Hand-over after the visit to a builder of vacuum coating and drying equipment.

They need a compact Pirani vacuum gauge, one for each backing line and load lock. It must read from 0.001 mbar up to atmosphere and give one logarithmic voltage for a 0 to 10 V input. It also needs two independent switching contacts for 24 V valves drawing 0.4 A. The state of each contact must be visible from the cable end.

**Connections.** The gauge hangs on a KF16 port (ISO 2861) by the usual clamp and centring ring. The clamp needs 12 mm free behind the flange face. Their cable is eight-core and screened, with an RJ45 plug, and supplies 14 to 30 V DC. They allow 1.5 W per gauge. Body and cable screen must be earthed through the port.

**Room.** Gauges sit close together. Length is at most 100 mm from the flange face, without the cable. The body behind the clamp may be 40 by 25 mm at most. Mass is at most 100 g.

**Conditions.** Any mounting position, on shaking pumps. Ambient is 10 to 50 °C and the port reaches 70 °C. A venting fault can put 8 bar into the line. Only metal and glass may touch the gas. People tug on cables, so allow for 50 N.

**Use and service.** Thresholds and calibration are set while the gauge runs, but a stray finger must not change them. Sensors get dirty. A fitter must be able to change one on site with a screwdriver, without soldering and without replacing the electronics.

**Business.** 20,000 a year, at a middle price: cost counts, but not ahead of a dependable reading. We are a precision instrument maker. The tooling money covers small moulds and press tools only, and final assembly is by hand, so pieces that can go in the wrong way round will.

# The design

Positions: y runs along the axis from the cable-end face, x across, z toward the front. The axis is x = z = 0.

## What the brief asks of the structure

- **Pressure.** I size for 10 bar, above the 8 bar fault. On a 9 mm electrical closure that is 1 N/mm² × 64 mm² = 64 N.
- **Cable.** The 50 N tug must reach the flange without loading glass or sensor pins.
- **Heat.** A Pirani gauge measures heat lost from a hot wire to a wall, so the wall's temperature must be measured too.
- **Service.** The sensing cell has to unplug from the electronics.

## Fitting a board, a socket and a flange in line

1. **A flat oval body, with the board along the axis.** The electronics take a board of 28.2 × 54.6 mm, about 1,540 mm².
   - A round body at the 25 mm limit, with 1.4 mm walls, takes a board 22 mm wide. The same area then needs 70 mm of length, and the gauge grows from 88 to about 103 mm. That is too long.
   - A board set across the flange would be 54.6 mm wide against the 40 mm allowed.
   - The oval is 33 × 19 mm.

2. **A notch for the socket.** The RJ45 socket hangs behind the board down to z = −8.5, past the sleeve's inner land at −7.4. The back is therefore notched 17 mm wide to y = 22.5. A tongue on the cap covers the notch and brings the thickness to 20.9 mm.

## The cell: hot wire, wall and seal

3. **A coiled tungsten filament, 20 mm long, in a 6 mm bore.** Wire of 10 µm has about 710 ohms per metre. Straight, 20 mm gives 14 ohms and a small signal. The coil holds about 0.35 m and gives 250 ohms. It runs at about 120 °C between a short pin and a long support. The bore leaves 0.9 mm beside the 0.8 mm pins.

4. **A 316L cell with flange, neck and tube in one piece.** There is no joint between flange and bore. The thinnest wall is 0.5 mm, where the 10 mm flats pass the 9 mm header seat: 1 N/mm² × 4.5 / 0.5 = 9 MPa.

5. **Glass seals in a welded steel header.** Potting or a rubber ring would put polymer in the gas.
   - The 316L header shrinks more than the glass beads as it cools and squeezes them round the Kovar pins. At least 1.6 mm of steel separates the holes.
   - The header is laser welded on a thin lip. The fitted land is 0.5 mm long and the glass starts 1.5 mm down, which keeps heat away from it.
   - At 10 bar the weld carries 64 N / (π × 9 × 0.5 mm²) = 4.5 MPa.
   - A keyway vents the gap round the header, so no gas is trapped.

6. **Wall temperature by a sprung sensor.** A platinum chip sits on a leaf spring riveted to the board. The shoe presses on a flat of the cell through heat-sink paste. A chip glued to the cell would tie cell and board together by its wires. A tang on one side of the spring's foot drops into a hole in the board, as two rivets alone would let the spring go on back to front.

## A cell that unplugs

7. **Sprung receptacles instead of solder.** The pins slide into two clips with 0.4 mm of float. Soldered pins would need an iron on site.

8. **A carrier and a forked retainer.**
   - The PA6-GF30 carrier closes the housing and grips the cell by a knurl and two flats. Its flat back meets the housing's land, so it cannot enter upside down.
   - The 304 retainer is 0.08 mm tight on an 8.2 mm groove in the cell. It screws to carrier, board and housing, and earths the housing and cable screen to the flange.
   - A cable tug runs through socket, board and retainer to the groove. Each leg takes 25 N at 4.7 mm from its carrier screw. On the 5.6 mm left beside the hole: 118 N·mm / 1.34 mm³ = 88 MPa, below half the yield of 304.

## Housing, buttons and lamps

9. **An extruded 6063-T6 sleeve.** It screens the electronics, and the die, which costs less than a small mould, forms the board slots at no extra labour. Moulded half-shells would need a separate screen, and a cast body needs a die beyond our tooling money.

10. **Sunk buttons.** Three buttons lie about 3.5 mm below the outer faces, behind 1.3 mm holes, two in the cap and one in the back. A loose tool with a 1 mm pin reaches them and a finger does not.

11. **Two light pipes** turn the light of the contact lamps through 90° to the cable end.

## How each piece is made at 20,000 a year

- **Housing:** extruded, sawn, milled, powder coated outside and bare inside. The rebates leave 1.2 mm of wall.
- **Cap, carrier, light pipes, tool handle:** injection moulded, with draft where the fits allow it. Three slides form the cap's hooks. The handle is moulded round its pin.
- **Cell body and header:** turned from bar, then milled.
- **Retainer and sensor spring:** stamped and bent. The retainer's M2 threads sit in drawn collars, 1.6 mm deep.
- **Glass beads:** cut from drawn tube and fused in a furnace.
- **Pins:** cut and bent from wire.
- **Label:** die cut from PET film.
- **Circuit board:** 1.6 mm FR4. The bridge, controller and relays, which are not drawn, are surface parts, placed by machine; the socket is soldered through.

**Bought:** filament, temperature sensor with leads, receptacles, RJ45 socket, switches, lamps, rivets and screws.

## Order of assembly

1. Fuse beads and pins into the header. Spot weld the filament.
2. Slide the header into the cell, weld and leak test.
3. Press on the carrier, then the retainer from the back, and drive its two screws.
4. Push on the housing and screw it to the retainer's tab.
5. Rivet the spring to the finished board, bond the sensor on and solder its two leads.
6. Paste the shoe and slide the board along its slots onto the pins.
7. Press the light pipes into the cap and snap it on.
8. Screw the board to the retainer through the back, with thread locker.
9. Calibrate, label and pack with the tool.

## Check against the brief

| Target | Verdict |
|---|---|
| 0.001 mbar to atmosphere, 0 to 10 V | Reading to be tested. Output not shown yet: the controller, which isn't in the model, is to be set to 1.286 V per decade, from 2.0 V at 0.001 mbar to 9.7 V at 1000 mbar. Set 0.3 V higher throughout, it would reach 10.0 V there, and a high barometer would take it just over the input's range |
| Two contacts, 24 V 0.4 A | To be tested warm; the board's relays are to be rated 30 V, 0.5 A |
| Contact state visible at the cable end | Met, one lamp and pipe each |
| KF16, 12 mm free for the clamp | Met, 15 mm at the housing's tip |
| RJ45 cable, 14 to 30 V, 1.5 W | Socket met; designed for 1 W, to be tested |
| Earthed through the port | Met by the retainer's press fit and screws; resistance to be tested |
| Length 100 mm | Met, 88 mm |
| Body 40 × 25 mm | Met, 33 × 20.9 mm with the tongue |
| Mass 100 g | Met, 80 g |
| 8 bar | Cell wall and weld met by calculation, at 9 and 4.5 MPa against a yield of about 170 MPa for annealed 316L; glass seals to be proof tested. Clamp and centring ring open: the usual ones with a rubber ring aren't made for 8 bar, so the buyer must be asked to fit a clamp and an outer-supported ring rated for it |
| 10 to 50 °C, port 70 °C | Designed for 5 to 60 °C and 80 °C; to be tested |
| Any position, shaking pumps | Position open, as dirt can fall in unless the flange faces down; shaking to be tested |
| Metal and glass only in the gas | Met |
| Cable tug 50 N | Retainer met at 88 MPa for a straight tug; sideways tugs, socket joints and carrier screws to be tested |
| Settings safe from fingers | Met |
| Sensor change by screwdriver | Met: the three screws under the label take the same cross-head screwdriver. The housing's is a countersunk M2 with a cross recess, as a hex socket would call for a 1.3 mm key. Its head lies 0.1 mm below the back and its tip ends 0.4 mm short of the cell. No soldering. The pull on the flange is estimated below 100 N, to be tested |
| Cannot go in the wrong way round | Met for the carrier in the housing, and for the sensor spring by its tang: turned round, the tang stands on solid board and keeps the foot from lying flat. Header and cell also fit half a turn round, which only swaps the filament's two ends |
| Middle price | Not costed |

**Trade-offs, and what they leave open**

- Near atmosphere the signal is weak. I estimate 41 mV from 100 to 1000 mbar, against 17 mV for each kelvin of the wall. Readings there depend on the sensor's paste joint: an error of 1 K is 17 / 41 = 0.4 decade, a factor of 2.6. The joint's error with the port at 70 °C must be worked out before release, and the buyer asked what accuracy they need there.
- There is no inlet filter, so dust and condensate reach the filament. The flange is best mounted facing down, but the brief asks for any position: a metal mesh at the bore's mouth has to be designed. Corrosive gas will attack the tungsten, so the buyer must tell us which gases the lines carry.
- A spare cell comes with its carrier and retainer, and needs fresh paste, fresh thread locker and a new label. The gauge must then be calibrated again, as the filament is new; which reference pressures the fitter can use on site is still to be settled.

design.py (build123d, millimetres) builds the pieces and their assembly, and ends with product, the parts list, where each made piece names the folder of its shop programs. Its other words: bodies: what moves as one, the first standing still; joins: how the copies of a body hold; joints: a tree, each at 0 in the pose drawn; after: joints that move first; flexible: thin and springy; stops: copies that meet at the end of a range; order: each copy with the way it comes from, and how far; show: about six seconds of the product at work; along: threaded on before the wire is fixed; beside: lies by the product; yearly: how many are made in a year; spec: the ratings, loads, sizes and flows of such a product; harnesses: wires and cables with their ends, holds and runs, cut to length.

FILE: design.py
"""Active Pirani vacuum gauge with a KF16 flange, and its adjusting tool."""
from math import asin, atan, copysign, cos, degrees, radians, sin, tan

from build123d import *

# Places in the gauge: y runs along its axis from the cap's face, x across, z toward the front.

# Housing
WIDTH, THICK, SIDE_R = 33, 19, 6.5
SIDE_X = WIDTH / 2 - SIDE_R
CROWN_R = (SIDE_X**2 + (THICK / 2) ** 2 - SIDE_R**2) / (THICK - 2 * SIDE_R)
TIP_Y, END_R = 73, 52
WALL, RAIL_X, RAIL_T, SLOT_W, LAND_Z = 1.4, 13, 1.2, 2.1, -7.4
REBATE_Y, CAP_SEAT_L, REBATE_WALL = 61, 3.3, 1.2  # seats of the carrier and the cap
CATCH_Y, CATCH_L, CATCH_WALL, CATCH_D, CATCH_ARC = 11, 2.5, 0.8, 6, 3  # pockets for the cap's barbs
NOTCH_W, NOTCH_Y, NOTCH_R = 17, 22.5, 2.5  # room for the socket under the tongue
PINHOLE_D, ADJUST_Y = 1.3, 38
LABEL_W, LABEL_L, LABEL_T, LABEL_R, LABEL_Y = 24, 13.5, 0.1, 1, 58.5

# Cap and light pipes
CAP_T, SEAM = 2.2, 0.2
HOUSING_Y = CAP_T + SEAM
TONGUE_W, TONGUE_T = 22.5, 1.9
TONGUE_Y = 24  # end of the tongue
SPIGOT_ANGLES, SPIGOT_W, SPIGOT_L, SPIGOT_T = (21, 110), 3, 3, 1
HOOK_ANGLES, HOOK_W, HOOK_T, HOOK_INSET, HOOK_SLIM = (7, 151), 4, 1.2, 1.6, 0.1
BARB_W, BARB_H, BARB_L, BARB_PLAY = 3.6, 0.7, 2, 0.08
BARB_Y = CATCH_Y + BARB_PLAY
SETPOINT_X, SETPOINT_Z = 9.4, 3.5
PIPE_X, PIPE_Z, PIPE_D = 10.6, -1.7, 3.3
PRISM_D, PIPE_L, LAMP_Y, LUG_W, LUG_PLAY, POST, POST_L = 3.7, 7.8, 6.5, 2.4, 0.25, 1, 2.5
DRAFT, PLAY, SNUG = 1, 0.1, 0.02
CRUSH_R, CRUSH = 0.4, 0.1
RIB_H, RIB_LEAD, RIB_TAPER = 0.04, 1, 15  # crush ribs of the cap and the carrier

# Socket: IEC 60603-7 8P8C (RJ45), mouth 11.9 x 6.9, contacts at 1.02
SOCKET_W, SOCKET_Z, LIP_W, BEVEL_W, BEVEL_H = 15.6, -8.5, 10.8, 2.2, 1.2
LATCH_W, LATCH_Z, DIMPLE_AT, DIMPLE_D = 6.3, 1.7, (6.9, -2.4), 0.9
FINGER_W, FINGER_L, FINGER_SLIT = 2.2, 4, 0.4
MOUTH_W, MOUTH_H, CONTACT_PITCH, CONTACTS = 11.9, 6.9, 1.02, 8
SOCKET_L, LIP_L, MOUTH_L, SHIELD_T = 21, 5.5, 8, 0.2
PEG_X, PEG_Y, PEG_HOLE = 5.715, 10.5, 3.25
EARTH_X, EARTH_Y, EARTH_HOLE = 7.75, PEG_Y + 3.05, 1.6  # the shield's legs
WINDOW_GAP = 0.15

# Cell: ISO 2861 DN 16 KF flange
FLANGE_Y, FLANGE_D, RIM_T, TAPER, RECESS_D, RECESS_L = 88, 30, 3, 15, 17.2, 2.5
NECK_D, NECK_R, EDGE = 12, 1.5, 0.3
ROOT_T = RIM_T + (FLANGE_D - NECK_D) / 2 * tan(radians(TAPER))
CELL_L, NECK_L, TUBE_D, BORE_D, LEAD_IN = 38, 19.5, 11, 6, 0.5
CELL_Y = FLANGE_Y - CELL_L
FLATS = 10  # key the tube in the carrier and seat the temperature sensor
GROOVE_D, GROOVE_W, FORK_GRIP = 8.2, 1.4, 0.08  # the retainer's fork is pressed on the groove's root
KNURL_Y, KNURL_L = 61.5, 6  # straight knurl that bites into the carrier
HEADER_D, HEADER_T, HEADER_PLAY, HEADER_GAP = 9, 3, 0.04, 0.2
WELD_LIP_BORE, WELD_LIP_L, WELD_LAND = 7.4, 1.5, 0.5
HEADER_L = WELD_LIP_L + HEADER_T
KEY_D, KEY_H, KEY_R, KEYWAY_W, KEYWAY_L, KEYWAY_H = 1.9, 0.8, 3.1, 2, 8.8, 1
BEAD_D = 1.8
PIN_D, PIN_X, PIN_Y, PIN_R, PIN_ARM = 0.8, 1.7, 41.5, 1.2, 2.6
SHORT_L, FILAMENT_L, FILAMENT_D, FILAMENT_TAIL, FILAMENT_X = 16, 20, 0.2, 1, -0.3
LONG_L = SHORT_L + FILAMENT_L
FILAMENT_Z = (PIN_D + FILAMENT_D) / 2 - 0.03  # its tails sink into the spot welds

# Board and fastenings
BOARD_W, BOARD_T, BOARD_Z, BOARD_FRONT, BOARD_END = 28.2, 1.6, 1, 3.7, 58.3
BOARD_TOP = BOARD_Z + BOARD_T
SWITCH_Y, SIDE_STROKE, TOP_STROKE = 5.6, 0.2, 0.25
RECEPTACLE_Y, RECEPTACLE_L, RECEPTACLE_W, LEAF_GAP = 45.5, 5.5, 2.3, 0.6
CARRIER_WALL, PLUG_EDGE, HUB_D, POCKET_L, POCKET_R = 1.2, 0.4, 15, 8.5, 0.6
RIB_ANGLES, RIB_Y, PLUG_DRAFT = (30, 150), 1, 0.55
BOSS_Z, BOSS_D, PILOT_D, PILOT_L = -1.5, 4.6, 1.75, 7.5
RETAINER_T, FORK_Z, FORK_HOLE, LEG_W, TAB_W, LEG_L, COLLAR_H = 1.2, -4.3, 2.6, 6.2, 9.4, 9, 0.4
TAB_Z, TOE_L, TOE_ANGLE = LAND_Z + PLAY, 2.2, 20
GROOVE_Y = REBATE_Y - (RETAINER_T + GROOVE_W) / 2
SCREW_D, SCREW_HOLE, SCREW_X, SCREW_Y, ACCESS_D = 2, 2.4, 9, 55.5, 4.6
SUNK_HEAD_D, SUNK_CONE_D, SINK_D = 3.8, 4.4, 4.6  # the housing's screw: its head, the head's full cone and the countersink
SPRING_T, SPRING_W, SPRING_R, SPRING_Y, SPRING_H = 0.3, 3, 1.2, 41.8, 4.2
SHOE_Y, SHOE_L, SKI_L, SKI_H = 51.3, 6, 2.6, 2.2
FOOT_W, FOOT_L, RIVET_X, RIVET_Y, RIVET_D, RIVET_HOLE = 15.4, 4.4, 5.5, 47, 1.4, 1.5
TANG_X, TANG_W, TANG_L, TANG_HOLE = 9.1, 1.2, 1.4, 2.4  # keys the spring's foot in the board
SENSOR_L, SENSOR_T = 5, 1.3
SENSOR_Y, SENSOR_Z = SHOE_Y + EDGE + SENSOR_L / 2, FLATS / 2 + SPRING_T

# The temperature sensor's leads, so fine that they bring it little of the board's warmth
LEAD_WIRE, LEAD_L, LEAD_PITCH, LEAD_AMPS = "AWG36 PTFE", 20, 0.8, 0.001
ROOT_L, TAIL_L, TIP_L = 3.3, 2.6, 4  # from the sensor to its dab, from the pads to theirs, and stripped
BOW_L = LEAD_L - ROOT_L - TAIL_L - TIP_L
PADS_X, PADS_Y, PAD_PITCH, PAD_D, PAD_HOLE = -11, 43.8, 2, 1.2, 0.45  # where the iron is clear of the receptacles
ARM_DAB_X, ARM_DAB_Y, BOARD_DAB_X, DAB_H = -1.2, 48.7, -7.5, 0.6  # the leads' middle in their two dabs of glue
ARM_DAB_ANGLE, PAD_ANGLE = 45, 20  # the leads slant off the arm, and down to the pads
ARM_SLOPE = (BOARD_TOP + SPRING_H - FLATS / 2) / (SHOE_Y - SPRING_Y)
ARM_DAB_Z = SENSOR_Z + (SHOE_Y - ARM_DAB_Y) * ARM_SLOPE + DAB_H

# Adjusting tool
HANDLE_D, HANDLE_L, HEAD_D, FLARE_L, NOSE_L = 4, 59.5, 5.7, 5, 3
FLAT_X, FLAT_DEPTH, RAMP_L = 12.5, 0.5, 1
MARKS_X, MARK_D, MARK_DEPTH = (15.5, 50.5), 2, 0.1
NEEDLE_D, NEEDLE_OUT, NEEDLE_EDGE = 1, 12.5, 0.2
NEEDLE_L = 20

SIDES = (-1, 1)
ON_FACE = (Align.CENTER, Align.CENTER, Align.MIN)


def across(y):
    """A sketch plane square to the axis, facing the flange."""
    return Plane((0, y, 0), x_dir=(-1, 0, 0), z_dir=(0, 1, 0))


def drafted(sketch, length, angle=DRAFT):
    """A sketch drawn out with draft, toward the flange."""
    body = Solid.extrude(sketch.face(), (0, 0, length))
    return across(0) * body.draft(body.faces().sort_by(Axis.Z)[1:-1], Plane.XY, angle)


def mirrored(half):
    """The corners of a symmetric outline, from those of its right half."""
    return [*half, *[(-x, *rest) for x, *rest in reversed(half)]]


def rounded(corners):
    """A face from corners (x, y, radius)."""
    with BuildSketch() as face:
        Polygon(*[c[:2] for c in corners], align=None)
        for x, y, radius in corners:
            if radius:
                fillet(face.vertices().sort_by_distance((x, y, 0))[0], radius)
    return face.sketch


def bent_strip(middle, thickness, radius):
    """The section of a strip that is bent along this middle line."""
    with BuildSketch() as face:
        with BuildLine():
            FilletPolyline(*middle, radius=radius + thickness / 2)
        trace(line_width=thickness)
    return face.sketch


def oval_corner(inset):
    """Where the oval's crown runs into its side."""
    share = (SIDE_R - inset) / (CROWN_R - SIDE_R)
    return SIDE_X * (1 + share), (CROWN_R - THICK / 2) * share


def oval(inset=0):
    x, z = oval_corner(inset)
    with BuildSketch() as face:
        with BuildLine():
            for s in SIDES:
                ThreePointArc((s * x, -s * z), (s * (WIDTH / 2 - inset), 0), (s * x, s * z))
                ThreePointArc((s * x, s * z), (0, s * (THICK / 2 - inset)), (-s * x, s * z))
        make_face()
    return face.sketch


def on_oval(angle, inset):
    """The place on the oval that faces so many degrees off the front; its y points outward."""
    x, z = sin(radians(angle)), cos(radians(angle))
    if abs(x) < SIDE_X / (CROWN_R - SIDE_R):
        centre, radius = Pos(Y=-copysign(CROWN_R - THICK / 2, z)), CROWN_R
    else:
        centre, radius = Pos(X=copysign(SIDE_X, x)), SIDE_R
    return centre * Rot(Z=-angle) * Pos(Y=radius - inset)


def both_sides(angles, inset):
    return [on_oval(s * angle, inset) for angle in angles for s in SIDES]


def crush_ribs(angles, y, length):
    """Slender ribs that bear in a seat of the housing, from y on, with a tapered lead-in before it."""
    with BuildPart() as ribs:
        with BuildSketch(across(y)) as ends, Locations(both_sides(angles, REBATE_WALL - RIB_H + CRUSH_R)):
            Circle(CRUSH_R)
        extrude(amount=length)
        extrude(ends.sketch, amount=-copysign(RIB_LEAD, length), taper=RIB_TAPER)
    return ribs.part


def catch_line(angle):
    """Start, middle and end of the arc along which a pocket for a barb runs."""
    return [on_oval(angle + turn, CATCH_WALL + CATCH_D / 2).position for turn in (CATCH_ARC, 0, -CATCH_ARC)]


def housing_section():
    with BuildSketch() as room:
        add(oval(WALL))
        # Rails with a slot for each edge of the board
        with Locations([(s * WIDTH / 2, BOARD_Z + BOARD_T / 2) for s in SIDES]):
            Rectangle(WIDTH - 2 * RAIL_X, SLOT_W + 2 * RAIL_T, mode=Mode.SUBTRACT)
            Rectangle(WIDTH - 2 * RAIL_X, THICK, align=(Align.CENTER, Align.MIN), mode=Mode.SUBTRACT)
        with Locations((0, BOARD_Z + BOARD_T / 2)):
            Rectangle(BOARD_W + 4 * PLAY, SLOT_W)
        fillet([v for v in room.vertices() if abs(v.X) > RAIL_X - 0.01], 0.4)
        # Flat land that carries the retainer's tab and keys the carrier
        with Locations((0, LAND_Z)):
            Rectangle(WIDTH, THICK, align=(Align.CENTER, Align.MAX), mode=Mode.SUBTRACT)
    return oval() - room.sketch


def housing_seat(inset=0):
    """Milled in both ends; the land runs on through it as a key."""
    with BuildSketch() as face:
        add(oval(REBATE_WALL + inset))
        split(bisect_by=Plane.ZX.offset(LAND_Z + inset))
    return face.sketch


def make_housing():
    with BuildPart() as housing:
        with BuildSketch(across(HOUSING_Y)):
            add(housing_section())
        extrude(amount=TIP_Y)
        with Locations((0, TIP_Y - END_R)):
            Cylinder(END_R, 2 * THICK, mode=Mode.INTERSECT)
        with BuildSketch(across(REBATE_Y)):
            add(housing_seat())
        extrude(amount=THICK, mode=Mode.SUBTRACT)
        chamfer(housing.faces().sort_by(Axis.Y)[-1].inner_wires().edges(), EDGE)
        with BuildSketch(across(HOUSING_Y)):
            add(housing_seat())
        extrude(amount=CAP_SEAT_L, mode=Mode.SUBTRACT)
        with BuildSketch(across(CATCH_Y)):
            for angle in [s * angle for angle in HOOK_ANGLES for s in SIDES]:
                SlotArc(Edge.make_three_point_arc(*catch_line(angle)), CATCH_D)
        extrude(amount=CATCH_L, mode=Mode.SUBTRACT)
        with BuildSketch():
            RectangleRounded(NOTCH_W, 2 * NOTCH_Y, NOTCH_R)
            with Locations((0, ADJUST_Y)):
                Circle(PINHOLE_D / 2)
            # Way in for the board's screws, under the label
            with Locations([(s * SCREW_X, SCREW_Y) for s in SIDES]):
                Circle(ACCESS_D / 2)
        extrude(amount=-THICK, mode=Mode.SUBTRACT)
        # A screw under the label holds and earths the housing
        with Locations(Plane((0, SCREW_Y, -THICK / 2), z_dir=(0, 0, -1))):
            CounterSinkHole(SCREW_HOLE / 2, SINK_D / 2, 2 * WALL, 90)
    return housing.part


def make_label():
    """Wrapped on the back's crown, whose axis is its origin."""
    with BuildPart() as label:
        with BuildSketch(across(0)):
            Circle(CROWN_R + LABEL_T)
            Circle(CROWN_R, mode=Mode.SUBTRACT)
        extrude(amount=LABEL_L, both=True)
        with BuildSketch():
            RectangleRounded(LABEL_W, LABEL_L, LABEL_R)
        extrude(amount=-2 * CROWN_R, mode=Mode.INTERSECT)
    return label.part


def socket_face(grow=0, lip=True):
    half = [(SOCKET_W / 2 - BEVEL_W, SOCKET_Z), (SOCKET_W / 2, SOCKET_Z + BEVEL_H), (SOCKET_W / 2, BOARD_Z)]
    if lip:
        half += [(LIP_W / 2, BOARD_Z), (LIP_W / 2, BOARD_TOP)]
    with BuildSketch() as face:
        Polygon(*mirrored(half), align=None)
        if grow:
            offset(amount=grow, kind=Kind.INTERSECTION)
    return face.sketch


def socket_mouth(shoulders, latch):
    """The plug's opening, with two steps for its latch."""
    half = [(MOUTH_W / 2, -MOUTH_H), (MOUTH_W / 2, 0), (shoulders / 2, 0),
            (shoulders / 2, LATCH_Z), (latch / 2, LATCH_Z), (latch / 2, THICK / 2)]
    return mirrored(half)


def make_cap():
    with BuildPart() as cap:
        with BuildSketch(across(0)):
            add(oval(-TONGUE_T))
            Rectangle(TONGUE_W, THICK, align=(Align.CENTER, Align.MAX), mode=Mode.INTERSECT)
            add(oval())
        extrude(amount=CAP_T)
        fillet(cap.faces().sort_by(Axis.Y)[0].edges(), EDGE)
        with BuildSketch(across(CAP_T)):
            add(oval(0.4))
            with Locations((0, PIPE_Z)):
                Rectangle(SOCKET_W + 2 * WINDOW_GAP, THICK, align=(Align.CENTER, Align.MAX), mode=Mode.SUBTRACT)
        extrude(amount=SEAM)
        # Tongue over the housing's notch, slimmer at its tip for draft
        for y, slim in ((CAP_T, 0), (TONGUE_Y, 0.25)):
            with BuildSketch(across(y)):
                add(oval(slim - TONGUE_T))
                Rectangle(TONGUE_W - 2 * slim, THICK, align=(Align.CENTER, Align.MAX), mode=Mode.INTERSECT)
                add(oval(-slim - WINDOW_GAP), mode=Mode.SUBTRACT)
        loft()
        # Spigot in four parts, clear of board and socket, with a crush rib on each
        for place in both_sides(SPIGOT_ANGLES, WALL):
            for y, slim in ((HOUSING_Y, 0), (HOUSING_Y + SPIGOT_L, 0.1)):
                with BuildSketch(across(y)):
                    add(oval(REBATE_WALL + PLAY + slim))
                    add(oval(REBATE_WALL + PLAY + SPIGOT_T - slim / 3), mode=Mode.SUBTRACT)
                    with Locations(place):
                        Rectangle(SPIGOT_W - slim, SPIGOT_W, mode=Mode.INTERSECT)
            loft()
        add(crush_ribs(SPIGOT_ANGLES, CAP_T + SPIGOT_L - RIB_LEAD, RIB_LEAD - SPIGOT_L))
        # Posts under the board's front edge key the light pipes
        with BuildSketch(across(HOUSING_Y)), Locations([(s * PIPE_X, BOARD_Z - LUG_PLAY - POST / 2) for s in SIDES]):
            with GridLocations(LUG_W + POST + 2 * PLAY, 0, 2, 1):
                Rectangle(POST, POST)
        extrude(amount=POST_L, taper=DRAFT)
        # Four hooks, whose barbs spring out into pockets in the housing's wall
        for place in both_sides(HOOK_ANGLES, HOOK_INSET + HOOK_T / 2):
            for y, slim in ((HOUSING_Y, 0), (BARB_Y + BARB_L, HOOK_SLIM)):
                with BuildSketch(across(y)), Locations(place):
                    Rectangle(HOOK_W - 2 * slim, HOOK_T - 2 * slim)
            loft()
            for y, slim, rise in ((BARB_Y, 0, BARB_H), (BARB_Y + BARB_L, HOOK_SLIM, -2 * HOOK_SLIM)):
                with BuildSketch(across(y)), Locations(place):
                    Rectangle(BARB_W - 2 * slim, HOOK_T / 2 + rise, align=(Align.CENTER, Align.MIN))
            loft()
        with BuildSketch(across(0)):
            add(socket_face(WINDOW_GAP))
            with Locations([(s * SETPOINT_X, SETPOINT_Z) for s in SIDES]):
                Circle(PINHOLE_D / 2)
            with Locations([(s * PIPE_X, PIPE_Z) for s in SIDES]):
                Circle(PIPE_D / 2)
        extrude(amount=HOUSING_Y, mode=Mode.SUBTRACT)
    return cap.part


def make_light_pipe():
    with BuildPart() as pipe:
        with BuildSketch(across(0)):
            Circle((PIPE_D + SNUG) / 2)
        extrude(amount=HOUSING_Y)
        chamfer(pipe.edges().sort_by(Axis.Y)[0], 0.15)
        # Three crush ribs
        with BuildSketch(across(HOUSING_Y)), PolarLocations(PIPE_D / 2 + CRUSH - CRUSH_R, 3, 90):
            Circle(CRUSH_R)
        extrude(amount=EDGE - CAP_T)
        with BuildSketch(across(HOUSING_Y)):
            Circle(PRISM_D / 2)
        extrude(amount=PIPE_L - HOUSING_Y, taper=DRAFT)
        # Lug, shut in between the cap and the board's edge
        with BuildSketch(across(HOUSING_Y)):
            Rectangle(LUG_W, PRISM_D, align=(Align.CENTER, Align.MIN))
        extrude(amount=BOARD_FRONT - HOUSING_Y - LUG_PLAY, taper=DRAFT)
        # The slanted end mirrors the lamp's light toward the cap
        split(bisect_by=Plane((0, LAMP_Y, 0), z_dir=(0, -1, 1)))
    return pipe.part


def make_carrier():
    """Closes the housing's flange end and grips the cell"""
    depth, seat = TIP_Y - REBATE_Y, FLANGE_Y - NECK_L - REBATE_Y
    with BuildPart() as carrier:
        # Its flat back passes the housing's land, so that it goes in one way round only
        add(drafted(housing_seat(PLAY + depth * tan(radians(PLUG_DRAFT))), depth + 1, -PLUG_DRAFT))
        chamfer(carrier.faces().sort_by(Axis.Y)[0].edges(), PLUG_EDGE)
        # Four crush ribs on its thin walls take up the play, and let it go in and out by hand
        add(crush_ribs(RIB_ANGLES, RIB_Y + RIB_LEAD, depth))
        with Locations((0, depth - END_R)):
            Cylinder(END_R, THICK, mode=Mode.INTERSECT)
        with BuildSketch(mode=Mode.PRIVATE) as pocket:
            add(oval(REBATE_WALL + CARRIER_WALL))
            Rectangle(WIDTH, THICK, align=(Align.MIN, Align.CENTER), mode=Mode.INTERSECT)
            Circle(HUB_D / 2, mode=Mode.SUBTRACT)
            with Locations((SCREW_X, BOSS_Z)):
                Circle(BOSS_D / 2, mode=Mode.SUBTRACT)
            fillet(pocket.vertices().filter_by_position(Axis.X, 0, SCREW_X), POCKET_R)
        coring = drafted(pocket.sketch, POCKET_L)
        add([coring, coring.mirror(Plane.YZ)], mode=Mode.SUBTRACT)
        with BuildSketch(across(0)):
            Circle((TUBE_D - SNUG) / 2)
            Rectangle(TUBE_D, FLATS + SNUG, mode=Mode.INTERSECT)
        extrude(amount=seat, mode=Mode.SUBTRACT)
        with BuildSketch(across(seat)):
            Circle(NECK_D / 2 + PLAY)
        extrude(amount=depth, taper=-DRAFT, mode=Mode.SUBTRACT)
        chamfer(carrier.edges().filter_by_position(Axis.Y, seat - SNUG, seat + SNUG).sort_by_distance((0, seat, 0))[:4], EDGE)
        with BuildSketch(across(0)), Locations([(s * SCREW_X, BOSS_Z) for s in SIDES]):
            Circle(PILOT_D / 2)
        extrude(amount=PILOT_L, mode=Mode.SUBTRACT)
    return carrier.part


def make_cell_body():
    """The flange's face is its origin."""
    section = [  # diameter, depth behind the face, radius
        (BORE_D, RECESS_L, 0), (RECESS_D, RECESS_L, 0.2), (RECESS_D, EDGE, 0), (RECESS_D + 2 * EDGE, 0, 0),
        (FLANGE_D - 2 * EDGE, 0, 0), (FLANGE_D, EDGE, 0), (FLANGE_D, RIM_T, EDGE),
        (NECK_D, ROOT_T, NECK_R), (NECK_D, NECK_L, 0), (TUBE_D, NECK_L, 0.2),
        (TUBE_D, CELL_L - LEAD_IN, 0), (TUBE_D - 2 * LEAD_IN, CELL_L, 0),
        (HEADER_D, CELL_L, 0), (HEADER_D, CELL_L - HEADER_L, 0.2), (BORE_D, CELL_L - HEADER_L, 0)]
    with BuildPart() as cell:
        with BuildSketch():
            add(rounded([(d / 2, -depth, r) for d, depth, r in section]))
        revolve(axis=Axis.Y)
        with BuildSketch(across(GROOVE_Y - FLANGE_Y)):
            Circle(NECK_D / 2)
            Circle(GROOVE_D / 2, mode=Mode.SUBTRACT)
        extrude(amount=GROOVE_W, mode=Mode.SUBTRACT)
        with BuildSketch(across(-CELL_L)):
            Circle(NECK_D / 2)
            Rectangle(2 * NECK_D, FLATS, mode=Mode.SUBTRACT)
        extrude(amount=CELL_L - NECK_L, mode=Mode.SUBTRACT)
        # A keyway across the seat takes the header's key and vents the gap round the header
        with BuildSketch(across(-CELL_L)):
            SlotOverall(KEYWAY_L, KEYWAY_W, rotation=90)
        extrude(amount=HEADER_L + KEYWAY_H, mode=Mode.SUBTRACT)
    return cell.part


def make_header():
    """Its thin lip keeps the weld away from the glass, and the weld melts the whole land that fits the cell"""
    land, body, lip = (HEADER_D - HEADER_PLAY) / 2, HEADER_D / 2 - HEADER_GAP, WELD_LIP_BORE / 2
    with BuildPart() as header:
        with BuildSketch(Plane.XZ):
            Polygon((0, WELD_LIP_L), (lip, WELD_LIP_L), (lip, 0), (land, 0), (land, WELD_LAND), (body, WELD_LAND + EDGE),
                    (body, HEADER_L - HEADER_GAP), (body - HEADER_GAP, HEADER_L), (0, HEADER_L), align=None)
        revolve()
        with Locations((0, KEY_R, HEADER_L)):
            Cylinder(KEY_D / 2, KEY_H, align=ON_FACE)
        with Locations([(s * PIN_X, 0) for s in SIDES]):
            Hole(BEAD_D / 2)
    return header.part


def make_glass_bead():
    """As fused between pin and header"""
    with BuildPart() as bead:
        Cylinder(BEAD_D / 2, HEADER_T, align=ON_FACE)
        Hole(PIN_D / 2)
    return bead.part


def bent_pin(length):
    with BuildPart() as pin:
        with BuildLine():
            FilletPolyline((0, 0), (0, length), (PIN_ARM, length), radius=PIN_R)
        with BuildSketch(across(0)):
            Circle(PIN_D / 2)
        sweep()
    return pin.part


def make_short_pin():
    return bent_pin(SHORT_L)


def make_long_support():
    return bent_pin(LONG_L)


def retainer_outline(tab_end, leg_end, end_r=0):
    """The fork, with its tab and legs running on straight as far as these ends."""
    outer, inner, jaw = SCREW_X + LEG_W / 2, SCREW_X - LEG_W / 2, (GROOVE_D - FORK_GRIP) / 2
    return mirrored([
        (TAB_W / 2, tab_end, end_r), (TAB_W / 2, FORK_Z, 0.5), (outer, FORK_Z, 1.5), (outer, leg_end, end_r),
        (inner, leg_end, end_r), (inner, 0.9, 0.4), (jaw, 0.9, 0.6), (jaw, -GROOVE_D / 2, jaw - EDGE)])


def make_retainer():
    """Grips and earths the cell, and locks it in the carrier; its legs carry the board and its tab the housing"""
    t = RETAINER_T
    with BuildPart() as retainer:
        with BuildSketch(Plane.XZ):
            add(rounded(retainer_outline(TAB_Z + 2 * t, BOARD_TOP - t)))
            with Locations([(s * SCREW_X, BOSS_Z) for s in SIDES]):
                Circle(FORK_HOLE / 2, mode=Mode.SUBTRACT)
        extrude(amount=t)
        with Locations([(s * SCREW_X, 0, BOARD_TOP + t) for s in SIDES]):
            add(retainer_leg(LEG_W, 1))
        with Locations(Pos(Z=TAB_Z) * Rot(Y=180)):
            add(retainer_leg(TAB_W, -1))
    return retainer.part


def retainer_leg(width, side):
    """A bend and a flat whose outside lies at z = 0; a drawn collar, tapped M2, and a lead-in toe rise to one side."""
    t, toe = RETAINER_T, Vector(-TOE_L, 0).rotate(Axis.Z, -side * TOE_ANGLE)
    with BuildPart() as leg:
        with BuildSketch(Plane.YZ), Locations((0, -t / 2)):
            add(bent_strip([(-t / 2, -1.5 * t - PLAY), (-t / 2, 0), (-LEG_L, 0), (toe.X - LEG_L, toe.Y)], t, t))
        extrude(amount=width / 2, both=True)
        fillet(leg.faces().sort_by(Axis.Y)[0].edges().sort_by(SortBy.LENGTH)[:2], t)
        with Locations((0, SCREW_Y - REBATE_Y, (side * COLLAR_H - t) / 2)):
            Cylinder((SCREW_D + t) / 2, t + COLLAR_H)
            Hole(SCREW_D / 2)
    return leg.part


def board_face():
    """Notched for the socket's lip, the plug's latch and the cell."""
    lip, latch, cell = LIP_W / 2 + 0.3, LATCH_W / 2 + 0.4, TUBE_D / 2 + 0.5
    return rounded(mirrored([
        (latch, MOUTH_L + 0.5, 1), (latch, LIP_L + 0.4, 0), (lip, LIP_L + 0.4, 1), (lip, BOARD_FRONT, 0),
        (BOARD_W / 2, BOARD_FRONT, 1), (BOARD_W / 2, BOARD_END, 1), (cell, BOARD_END, 1), (cell, CELL_Y - 0.5, 1)]))


def make_circuit_board():
    with BuildPart() as board:
        extrude(board_face(), amount=BOARD_T)
        with Locations([(s * SCREW_X, SCREW_Y) for s in SIDES]):
            Hole(SCREW_HOLE / 2)
        with Locations([(s * PEG_X, PEG_Y) for s in SIDES]):
            Hole(PEG_HOLE / 2)
        with Locations([(s * EARTH_X, EARTH_Y) for s in SIDES]):
            Hole(EARTH_HOLE / 2)
        with Locations([(s * RIVET_X, RIVET_Y) for s in SIDES]):
            Hole(RIVET_HOLE / 2)
        with Locations((TANG_X - SPRING_R / 2, RIVET_Y)):
            Hole(TANG_HOLE / 2)
        with Locations((PADS_X, PADS_Y)), GridLocations(0, PAD_PITCH, 1, 2):
            Hole(PAD_HOLE / 2)
    return board.part


def spring_line():
    """The middle of the sensor spring: foot, riser, arm, the shoe on the cell's flat, and a tip that rides up onto it."""
    foot, shoe = BOARD_TOP + SPRING_T / 2, (FLATS + SPRING_T) / 2
    return [(RIVET_Y, foot), (SPRING_Y, foot), (SPRING_Y, foot + SPRING_H), (SHOE_Y, shoe), (SHOE_Y + SHOE_L, shoe),
            (SHOE_Y + SHOE_L + SKI_L, shoe + SKI_H)]


def make_sensor_spring():
    """Riveted to the board; its shoe carries the temperature sensor and presses on the cell in heat-sink paste"""
    with BuildPart() as spring:
        with BuildSketch(Plane.YZ):
            add(bent_strip(spring_line(), SPRING_T, SPRING_R))
        extrude(amount=SPRING_W / 2, both=True)
        with BuildSketch(Plane.XY.offset(BOARD_TOP)), Locations((0, RIVET_Y)):
            RectangleRounded(FOOT_W, FOOT_L, EDGE)
            with GridLocations(2 * RIVET_X, 0, 2, 1):
                Circle(RIVET_HOLE / 2, mode=Mode.SUBTRACT)
        extrude(amount=SPRING_T)
        # A tang, bent down into a hole of the board, lets the foot fit one way round only
        foot = BOARD_TOP + SPRING_T / 2
        with BuildSketch(Plane.XZ.offset(-RIVET_Y)):
            add(bent_strip([(FOOT_W / 2 - EDGE, foot), (TANG_X, foot), (TANG_X, BOARD_TOP - TANG_L)], SPRING_T, SPRING_R))
        extrude(amount=TANG_W / 2, both=True)
    return spring.part


def make_tool_handle():
    r, flat = HANDLE_D / 2, HANDLE_D / 2 - FLAT_DEPTH
    with BuildPart() as handle:
        with BuildSketch() as section:
            with BuildLine():
                Polyline((FLARE_L, r), (HANDLE_L - NOSE_L, r), (HANDLE_L, 0.8), (HANDLE_L, 0),
                         (0, 0), (0, HEAD_D / 2), (0.8, HEAD_D / 2))
                TangentArc((FLARE_L, r), (0.8, HEAD_D / 2), tangent=(-1, 0))
            make_face()
            fillet(section.vertices().group_by(Axis.Y)[-1], EDGE)
            with Locations((HANDLE_L + NEEDLE_OUT - NEEDLE_L / 2, 0)):
                Rectangle(NEEDLE_L, NEEDLE_D, mode=Mode.SUBTRACT)
        revolve(axis=Axis.X)
        with BuildSketch(Plane.XZ):
            Polygon((FLAT_X, flat), (HANDLE_L, flat), (HANDLE_L, r + FLAT_DEPTH),
                    (FLAT_X - 2 * RAMP_L, r + FLAT_DEPTH), align=None)
        extrude(amount=r, both=True, mode=Mode.SUBTRACT)
        # Sunk seats of the ejector pins
        with Locations([(x, 0, flat) for x in MARKS_X]):
            Hole(MARK_D / 2, MARK_DEPTH)
    return handle.part


def make_tool_pin():
    with BuildPart() as pin:
        with BuildSketch(Plane.YZ):
            Circle(NEEDLE_D / 2)
        extrude(amount=NEEDLE_L)
        chamfer(pin.edges().filter_by(GeomType.CIRCLE), NEEDLE_EDGE)
    return pin.part


# Bought parts

def socket_block(inset):
    with BuildPart() as block:
        for length, lip in ((SOCKET_L, False), (LIP_L, True)):
            with BuildSketch(across(inset)):
                add(socket_face(-inset, lip))
            extrude(amount=length - 2 * inset)
    return block.part


def shield_fingers():
    """Folded into both sides of the mouth, where they meet the plug's screen."""
    with BuildPart() as fingers:
        with BuildSketch(across(0)), Locations([(s * (MOUTH_W + SHIELD_T) / 2, -MOUTH_H / 2) for s in SIDES]):
            Rectangle(SHIELD_T, FINGER_W)
        extrude(amount=FINGER_L)
    return fingers.part


def make_socket_shield():
    with BuildPart() as shield:
        add(socket_block(0))
        add(socket_block(SHIELD_T), mode=Mode.SUBTRACT)
        with BuildSketch(across(0)):
            Polygon(*socket_mouth(8.4, 4.6), align=None)
            with Locations((0, -MOUTH_H / 2)), GridLocations(MOUTH_W, FINGER_W + FINGER_SLIT, 2, 2):
                Rectangle(2 * FINGER_SLIT, FINGER_SLIT)
        extrude(amount=MOUTH_L, mode=Mode.SUBTRACT)
        add(shield_fingers())
        with BuildSketch(Plane.XZ), Locations(DIMPLE_AT):
            Circle(DIMPLE_D / 2)
        extrude(amount=-SHIELD_T / 2, mode=Mode.SUBTRACT)
        # The body's plastic pegs are drawn with the shield
        with Locations([(s * PEG_X, PEG_Y, BOARD_Z) for s in SIDES]):
            Cylinder((PEG_HOLE - PLAY) / 2, 2.5, align=ON_FACE)
        with Locations([(s * (SOCKET_W - SHIELD_T) / 2, EARTH_Y, BOARD_Z) for s in SIDES]):
            Box(SHIELD_T, 1.2, 2.5, align=ON_FACE)
    return shield.part


def make_socket_body():
    with BuildPart() as body:
        add(socket_block(SHIELD_T))
        with BuildSketch(across(0)):
            Polygon(*socket_mouth(LATCH_W, 4.1), align=None)
        extrude(amount=MOUTH_L, mode=Mode.SUBTRACT)
        add(shield_fingers(), mode=Mode.SUBTRACT)
        # The plug's latch springs out behind the shoulders
        with BuildSketch(across(1.5)):
            Rectangle(LATCH_W, 2 * BOARD_TOP)
        extrude(amount=LIP_L, mode=Mode.SUBTRACT)
        with Locations((0, 0, -MOUTH_H)), GridLocations(CONTACT_PITCH, 0, CONTACTS, 1):
            add(make_socket_contact(), mode=Mode.SUBTRACT)
    return body.part


def make_socket_contact():
    with BuildPart() as contact:
        with BuildSketch(Plane.YZ):
            Polygon((2.5, -0.3), (MOUTH_L + 4, -0.3), (MOUTH_L + 4, 0), (2.8, 0), (2.8, 0.4),
                    (6.5, 2.1), (6.4, 2.4), (2.5, 0.6), align=None)
        extrude(amount=0.2, both=True)
    return contact.part


def make_setpoint_switch():
    with BuildPart() as switch:
        Box(3.5, 2.9, 1.35, align=ON_FACE)
        with Locations((0, -1.45, 0.75)):
            Box(1.8, 2 * (0.9 + SIDE_STROKE), 1, mode=Mode.SUBTRACT)
    return switch.part


def make_setpoint_button():
    with BuildPart() as button, Locations((0, -1.35, 0.75)):
        Box(1.7, 1.6, 0.9)
    return button.part


def make_adjust_switch():
    with BuildPart() as switch:
        Box(4.5, 4.5, 3, align=ON_FACE)
        with Locations((0, 0, 3)):
            Hole(1.3, 2 + TOP_STROKE)
    return switch.part


def make_adjust_button():
    with BuildPart() as button, Locations((0, 0, 1)):
        Cylinder(1.25, 6, align=ON_FACE)
    return button.part


def make_receptacle():
    """Two thin leaves run together from a wide mouth. They yield sideways and take the pin at any height, which spares its glass."""
    t, end, side, free = 0.15, RECEPTACLE_L / 2, RECEPTACLE_W / 2, LEAF_GAP / 2
    leaf = [(side - t, end), (side - t, end - 1.2), (free, 0.8 - end), (free, 0.4 - end), (free + t, -end)]
    with BuildPart() as receptacle:
        with BuildSketch(Plane.XY.offset(-BOARD_Z)):
            Polygon(*leaf, *[(x + t, y) for x, y in reversed(leaf)], align=None)
        extrude(amount=2 * BOARD_Z)
        mirror(about=Plane.YZ)
        with Locations((0, -1.2, BOARD_Z)):
            Box(2 * RECEPTACLE_W, RECEPTACLE_L, 4 * t, mode=Mode.SUBTRACT)
        with Locations((0, 0, BOARD_Z - t)):
            Box(RECEPTACLE_W, RECEPTACLE_L, t, align=ON_FACE)
    return receptacle.part


def make_spring_rivet():
    r, head, high, grip = RIVET_D / 2, 0.88 * RIVET_D, 0.6 * RIVET_D, BOARD_T + SPRING_T
    with BuildPart() as rivet:
        with BuildSketch(Plane.XZ):
            with BuildLine():
                Polyline((head, 0), (r, 0), (r, -grip), (head, -grip))
                TangentArc((0, high), (head, 0), tangent=(1, 0))
                TangentArc((0, -grip - high), (head, -grip), tangent=(1, 0))
                Line((0, high), (0, -grip - high))
            make_face()
        revolve()
    return rivet.part


def make_lamp():
    with BuildPart() as lamp:
        Box(0.8, 1.6, 0.55, align=ON_FACE)
    return lamp.part


def make_temperature_sensor():
    with BuildPart() as sensor:
        Box(2, SENSOR_L, SENSOR_T, align=ON_FACE)
    return sensor.part


def make_filament():
    """The coil, stretched taut from 12 mm, and its two tails, drawn as the room that they fill"""
    with BuildPart() as filament:
        with BuildLine():
            FilletPolyline((FILAMENT_TAIL, 0), (0, 0), (0, FILAMENT_L), (FILAMENT_TAIL, FILAMENT_L), radius=FILAMENT_D)
        with BuildSketch(Plane.YZ.offset(FILAMENT_TAIL)):
            Circle(FILAMENT_D / 2)
        sweep()
    return filament.part


def pan_screw(d, length, head_d, head_h, tip_d, tip_l):
    with BuildPart() as screw:
        with BuildSketch(Plane.XZ):
            add(rounded([(0, -length, 0), (tip_d / 2, -length, 0), (d / 2, tip_l - length, 0), (d / 2, 0, 0),
                         (head_d / 2, 0, 0), (head_d / 2, head_h, 0.9), (0, head_h, 0)]))
        revolve()
        with Locations((0, 0, head_h)):
            Box(d, 0.5, head_h, mode=Mode.SUBTRACT)
            Box(0.5, d, head_h, mode=Mode.SUBTRACT)
    return screw.part


def make_board_screw():
    return pan_screw(SCREW_D, 4, 4, 1.6, 1.5, 0.25)


def make_carrier_screw():
    return pan_screw(2.2, 8, 4.2, 1.8, 0.4, 1.75)


def make_housing_screw():
    r, head, cone = SCREW_D / 2, SUNK_HEAD_D / 2, SUNK_CONE_D / 2
    with BuildPart() as screw:
        with BuildSketch(Plane.XZ):
            Polygon((0, -4), (r - 0.2, -4), (r, -3.8), (r, r - cone), (head, head - cone), (head, 0), (0, 0), align=None)
        revolve()
        Box(SCREW_D, 0.5, 1.6, mode=Mode.SUBTRACT)
        Box(0.5, SCREW_D, 1.6, mode=Mode.SUBTRACT)
    return screw.part


TONGUE_Z = THICK / 2 + TONGUE_T
GAUGE = Rot(X=degrees(atan((FLANGE_D / 2 - TONGUE_Z) / (FLANGE_Y - RIM_T)))) * Pos(Z=TONGUE_Z)
TOOL = Pos(-60, 43, HEAD_D / 2) * Rot(Z=-48) * Rot(Y=degrees(asin((HEAD_D - HANDLE_D) / 2 / (HANDLE_L - NOSE_L)))) * Rot(X=30)
NEEDLE_PLACE = Pos(X=HANDLE_L + NEEDLE_OUT - NEEDLE_L)


def at(x, y, z):
    return list((GAUGE * Pos(x, y, z)).position)


def way(x, y, z):
    return list((GAUGE * Pos(x, y, z)).position - GAUGE.position)


def put(copies, side, travel):
    return {"put": copies, "from": side, "travel": travel}


def pair(name):
    return [f"{name}-1", f"{name}-2"]

if __name__ == "__main__":
    pipe, bead, contact, lamp = make_light_pipe(), make_glass_bead(), make_socket_contact(), make_lamp()
    switch, button, receptacle = make_setpoint_switch(), make_setpoint_button(), make_receptacle()
    board_screw, carrier_screw, rivet = make_board_screw(), make_carrier_screw(), make_spring_rivet()
    over, along = Rot(Y=180), Rot(X=-90)
    assembly = Compound(children=[
        GAUGE * make_housing(),  # Housing-1
        GAUGE * Pos(0, SCREW_Y, (SINK_D - SUNK_CONE_D - THICK) / 2) * over * make_housing_screw(),  # Housing screw-1
        GAUGE * Pos(0, LABEL_Y, CROWN_R - THICK / 2) * make_label(),  # Label-1
        GAUGE * make_cap(),  # Cap-1
        *[GAUGE * Pos(s * PIPE_X, 0, PIPE_Z) * pipe for s in SIDES],  # Light pipe
        GAUGE * Pos(Y=REBATE_Y) * make_carrier(),  # Carrier-1
        GAUGE * Pos(Y=REBATE_Y) * make_retainer(),  # Retainer-1
        *[GAUGE * Pos(s * SCREW_X, REBATE_Y - RETAINER_T, BOSS_Z) * Rot(X=90) * carrier_screw for s in SIDES],  # Carrier screw
        GAUGE * Pos(Y=FLANGE_Y) * make_cell_body(),  # Cell body-1
        GAUGE * Pos(Y=CELL_Y) * along * make_header(),  # Header-1
        *[GAUGE * Pos(s * PIN_X, CELL_Y + WELD_LIP_L) * along * bead for s in SIDES],  # Glass bead
        GAUGE * Pos(-PIN_X, PIN_Y) * make_short_pin(),  # Short pin-1
        GAUGE * Pos(PIN_X, PIN_Y) * over * make_long_support(),  # Long support-1
        GAUGE * Pos(FILAMENT_X, PIN_Y + SHORT_L, FILAMENT_Z) * make_filament(),  # Filament-1
        GAUGE * Pos(Z=BOARD_Z) * make_circuit_board(),  # Circuit board-1
        *[GAUGE * Pos(s * SCREW_X, SCREW_Y, BOARD_Z) * over * board_screw for s in SIDES],  # Board screw
        *[GAUGE * Pos(s * PIN_X, RECEPTACLE_Y) * receptacle for s in SIDES],  # Receptacle
        GAUGE * make_sensor_spring(),  # Sensor spring-1
        *[GAUGE * Pos(s * RIVET_X, RIVET_Y, BOARD_TOP + SPRING_T) * rivet for s in SIDES],  # Spring rivet
        GAUGE * Pos(0, SENSOR_Y, SENSOR_Z) * make_temperature_sensor(),  # Temperature sensor-1
        GAUGE * make_socket_shield(),  # Socket shield-1
        GAUGE * make_socket_body(),  # Socket body-1
        *[GAUGE * Pos(Z=-MOUTH_H) * place * contact for place in GridLocations(CONTACT_PITCH, 0, CONTACTS, 1)],  # Socket contact
        *[GAUGE * Pos(s * SETPOINT_X, SWITCH_Y, BOARD_TOP) * switch for s in SIDES],  # Setpoint switch
        *[GAUGE * Pos(s * SETPOINT_X, SWITCH_Y, BOARD_TOP) * button for s in SIDES],  # Setpoint button
        GAUGE * Pos(0, ADJUST_Y, BOARD_Z) * over * make_adjust_switch(),  # Adjust switch-1
        GAUGE * Pos(0, ADJUST_Y, BOARD_Z) * over * make_adjust_button(),  # Adjust button-1
        *[GAUGE * Pos(s * PIPE_X, LAMP_Y, BOARD_Z) * over * lamp for s in SIDES],  # Lamp
        TOOL * make_tool_handle(),  # Tool handle-1
        TOOL * NEEDLE_PLACE * make_tool_pin(),  # Tool pin-1
    ])

FRONT, BACK, CAP_END, FLANGE_END, LEFT = way(0, 0, 1), way(0, 0, -1), way(0, -1, 0), way(0, 1, 0), way(-1, 0, 0)
SOCKET = "RJ45 8P8C shielded low-profile board socket 15.6 x 21, pegs 11.43 apart, shield legs 3.05 behind them"
SOCKET_CONTACTS = [f"Socket contact-{n + 1}" for n in range(CONTACTS)]
SIDE_SWITCH = "side-push tactile switch 3.5 x 2.9, 2.2 N, 12 V 50 mA"
TOP_SWITCH = "tactile switch 4.5 x 4.5 x 7, 1.8 N, 12 V 50 mA"
BUTTONS = [  # joint, button, switch, place, way in, stroke
    ("setpoint 1", "Setpoint button-1", "Setpoint switch-1", at(-SETPOINT_X, SWITCH_Y, SETPOINT_Z), FLANGE_END, SIDE_STROKE),
    ("setpoint 2", "Setpoint button-2", "Setpoint switch-2", at(SETPOINT_X, SWITCH_Y, SETPOINT_Z), FLANGE_END, SIDE_STROKE),
    ("adjust", "Adjust button-1", "Adjust switch-1", at(0, ADJUST_Y, 0), FRONT, TOP_STROKE)]

product = {
    "name": "Pirani vacuum gauge KF16",
    "yearly": 20000,
    "pieces": {
        "Housing": {"folder": "housing", "material": "aluminium 6063-T6", "finish": "#474d59 paint"},  # bare inside
        "Label": {"folder": "label", "material": "PET", "finish": "white plastic", "flexible": True},
        "Cap": {"folder": "cap", "material": "PC-ABS", "finish": "#454b56 plastic"},
        "Light pipe": {"folder": "light_pipe", "material": "PC", "finish": "clear"},
        "Carrier": {"folder": "carrier", "material": "PA6-GF30", "finish": "#454b56 plastic"},
        "Retainer": {"folder": "retainer", "material": "stainless steel 304", "finish": "stainless steel"},
        "Cell body": {"folder": "cell_body", "material": "stainless steel 316L", "finish": "stainless steel"},
        "Header": {"folder": "header", "material": "stainless steel 316L", "finish": "stainless steel"},
        "Glass bead": {"folder": "glass_bead", "material": "soda-lime glass", "finish": "clear"},
        "Short pin": {"folder": "short_pin", "material": "nickel alloy Kovar", "finish": "nickel"},
        "Long support": {"folder": "long_support", "material": "nickel alloy Kovar", "finish": "nickel"},
        "Circuit board": {"folder": "circuit_board", "material": "FR4", "finish": "green plastic"},
        "Sensor spring": {"folder": "sensor_spring", "material": "stainless spring steel 301", "finish": "stainless steel", "flexible": True},
        "Tool handle": {"folder": "tool_handle", "material": "PA6-GF30", "finish": "#303033 plastic"},
        "Tool pin": {"folder": "tool_pin", "material": "spring steel", "finish": "blackened steel"},
        "Filament": {"bought": "tungsten filament coil 0.2 x 20 (12 long free), 10 um wire, 250 ohm, 0.15 W", "material": "tungsten", "finish": "steel"},
        "Temperature sensor": {"bought": f"Pt10000 temperature sensor 2 x 5 with leads, stranded {LEAD_WIRE}, etched, {LEAD_L:g} long, tips tinned",
                               "finish": "white plastic", "grams": 0.04},
        "Receptacle": {"bought": "horizontal two-leaf spring clip receptacle for a 0.8 pin, 0.4 float", "material": "phosphor bronze",
                       "finish": "gold", "flexible": True},
        "Socket shield": {"bought": SOCKET, "material": "brass C260", "finish": "nickel"},
        "Socket body": {"bought": SOCKET, "material": "PBT-GF30", "finish": "black plastic"},
        "Socket contact": {"bought": SOCKET, "material": "phosphor bronze", "finish": "gold"},
        "Setpoint switch": {"bought": SIDE_SWITCH, "finish": "nickel", "grams": 0.03},
        "Setpoint button": {"bought": SIDE_SWITCH, "finish": "black plastic", "grams": 0.01},
        "Adjust switch": {"bought": TOP_SWITCH, "finish": "nickel", "grams": 0.15},
        "Adjust button": {"bought": TOP_SWITCH, "finish": "black plastic", "grams": 0.04},
        "Lamp": {"bought": "LED 0603 green 2.8 V 2 mA", "finish": "green plastic"},
        "Spring rivet": {"bought": "RIVET 1.4x1.9", "material": "copper", "finish": "copper"},
        "Board screw": {"bought": "ISO7045 M2x4"},
        "Carrier screw": {"bought": "TAPPING 2.2x8"},
        "Housing screw": {"bought": "ISO7046 M2x4", "material": "steel", "finish": "blackened steel"},
    },
    "bodies": {"gauge": [], **{joint: [button] for joint, button, *_ in BUTTONS}},
    "joins": [
        # The glass is fused to header and pin in the sealing furnace
        *[[bead, "Header-1", "weld"] for bead in pair("Glass bead")],
        ["Short pin-1", "Glass bead-1", "weld"], ["Long support-1", "Glass bead-2", "weld"],
        ["Filament-1", "Short pin-1", "weld"], ["Filament-1", "Long support-1", "weld"],  # spot welds
        ["Header-1", "Cell body-1", "weld"],  # pulsed laser weld round the rim
        ["Cell body-1", "Carrier-1", "press"],  # the knurl's crests stand 0.2 over the bore; drawn plain
        ["Retainer-1", "Cell body-1", "press"],  # bonds housing and cable screen to the flange
        ["Carrier-1", "Housing-1", "press"],  # by hand, on its crush ribs
        *[[screw, "Retainer-1", "glue"] for screw in (*pair("Board screw"), "Housing screw-1")],  # thread locker
        ["Receptacle-1", "Short pin-1", "clamp"], ["Receptacle-2", "Long support-1", "clamp"],  # sprung contacts
        *[[part, "Circuit board-1", "solder"] for part in (
            "Socket shield-1", "Adjust switch-1", *pair("Setpoint switch"), *pair("Lamp"), *pair("Receptacle"))],
        # The contacts come fitted in the socket, and their tails, not drawn, are soldered in the board
        *[["Socket body-1", contact, "press"] for contact in SOCKET_CONTACTS],
        ["Temperature sensor-1", "Sensor spring-1", "glue"],
        *[[pipe, "Cap-1", "press"] for pipe in pair("Light pipe")],  # 0.2 tight over their crush ribs
        ["Cap-1", "Housing-1", "snap"],
        ["Label-1", "Housing-1", "glue"],  # self-adhesive
        ["Tool handle-1", "Tool pin-1", "overmould"],
    ],
    "joints": [{"name": joint, "type": "slide", "on": "gauge", "moves": joint, "at": place, "axis": axis, "range": [0, stroke]}
               for joint, _, _, place, axis, stroke in BUTTONS],
    "stops": [{"joint": joint, "at": stroke, "between": [button, switch]} for joint, button, switch, *_, stroke in BUTTONS],
    # The only wires: socket, switches and lamps sit on the board, and the cell's pins plug into it
    "harnesses": [{
        "name": "Sensor leads", "after": "Temperature sensor-1",
        "ends": {"sensor": {"on": "Temperature sensor-1", "by": "lead", "at": at(0, SENSOR_Y - SENSOR_L / 2, SENSOR_Z + SENSOR_T / 2),
                            "out": CAP_END, "row": LEFT, "pitch": LEAD_PITCH},
                 # The tinned tips are bent into plated holes and soldered from behind
                 "pads": {"board": "Circuit board-1", "ref": "J4", "out": way(1, 0, tan(radians(PAD_ANGLE)))}},
        # Neutral-cure silicone relieves both ends, and beds the leads where they cross the spring's edge
        "holds": {"arm dab": {"by": "glue", "on": "Sensor spring-1", "at": at(ARM_DAB_X, ARM_DAB_Y, ARM_DAB_Z),
                              "along": way(-tan(radians(ARM_DAB_ANGLE)), -1, ARM_SLOPE)},
                  "board dab": {"by": "glue", "on": "Circuit board-1", "at": at(BOARD_DAB_X, PADS_Y, BOARD_TOP + DAB_H), "along": LEFT}},
        # The bow between the dabs follows the spring when the cell is changed
        "runs": [["sensor", ROOT_L, "arm dab", BOW_L, "board dab", TAIL_L, "pads"]],
        "wires": [["REF", "sensor.1", "pads.1", f"{LEAD_WIRE} red", LEAD_AMPS],
                  ["WALL", "sensor.2", "pads.2", f"{LEAD_WIRE} white", LEAD_AMPS]]}],
    "order": [
        {"put": ["Header-1"]},
        put(pair("Glass bead"), FLANGE_END, 5),
        put(["Short pin-1"], FLANGE_END, 12),
        put(["Long support-1"], FLANGE_END, 15),
        put(["Filament-1"], FRONT, 5),
        put(["Cell body-1"], FLANGE_END, 30),
        put(["Carrier-1"], CAP_END, 30),
        put(["Retainer-1"], BACK, 15),
        put(pair("Carrier screw"), CAP_END, 25),
        put(["Housing-1"], CAP_END, 35),
        put(["Housing screw-1"], BACK, 10),
        {"group": "electronics", "steps": [
            {"put": ["Circuit board-1"]},
            put([*pair("Lamp"), *pair("Receptacle")], BACK, 5),
            put(["Adjust switch-1", "Adjust button-1"], BACK, 5),
            put(["Setpoint switch-1", "Setpoint button-1"], FRONT, 5),
            put(["Setpoint switch-2", "Setpoint button-2"], FRONT, 5),
            put(["Socket shield-1", "Socket body-1", *SOCKET_CONTACTS], BACK, 10),
            put(["Sensor spring-1"], FRONT, 5),
            put(pair("Spring rivet"), FRONT, 5),
            put(["Temperature sensor-1"], FRONT, 5)]},
        put(["@electronics"], CAP_END, 65),
        {"group": "cap", "steps": [{"put": ["Cap-1"]}, put(pair("Light pipe"), FLANGE_END, 25)]},
        put(["@cap"], CAP_END, 26),
        put(pair("Board screw"), BACK, 18),
        put(["Label-1"], BACK, 10),
        # The handle is moulded round the pin, not slid on
        {"group": "tool", "steps": [{"put": ["Tool pin-1"]}, put(["Tool handle-1"], list(-TOOL.x_axis.direction), 10)]},
        put(["@tool"], [0, 0, 1], 20),
    ],
    "show": [*[{"move": {joint: to}, "seconds": 0.7} for joint, *_, stroke in reversed(BUTTONS) for to in (stroke, 0)],
             {"light": True, "seconds": 2}],
    "beside": ["Tool handle-1", "Tool pin-1"],
    "spec": {
        "mates": [["Cell body-1", "KF16 flange", at(0, FLANGE_Y, 0), FLANGE_END], ["Socket body-1", "RJ45"]],
        "vacuum": ["Cell body-1", "Header-1", *pair("Glass bead"), "Short pin-1", "Long support-1", "Filament-1"],
        "mbar": 0.0005, "bar": 10, "range_c": [5, 60], "watts": 1, "grams": 80,
        "bake_c": 80,  # at the flange only
        "volts": 24,  # 14 to 30 V DC
        # The cell is a dead end: gas comes and goes by the flange, and "out" lies at the filament
        "flows": [{"of": "air", "bar": 1, "in": at(0, FLANGE_Y - 1, 0), "out": at(0, PIN_Y + SHORT_L, -1.5)}],
        "hot": {"Filament-1": 120},  # 100 K over the cell's wall
        "loads": [{"in": "Cell body-1", "bar": 10}],
    },
}
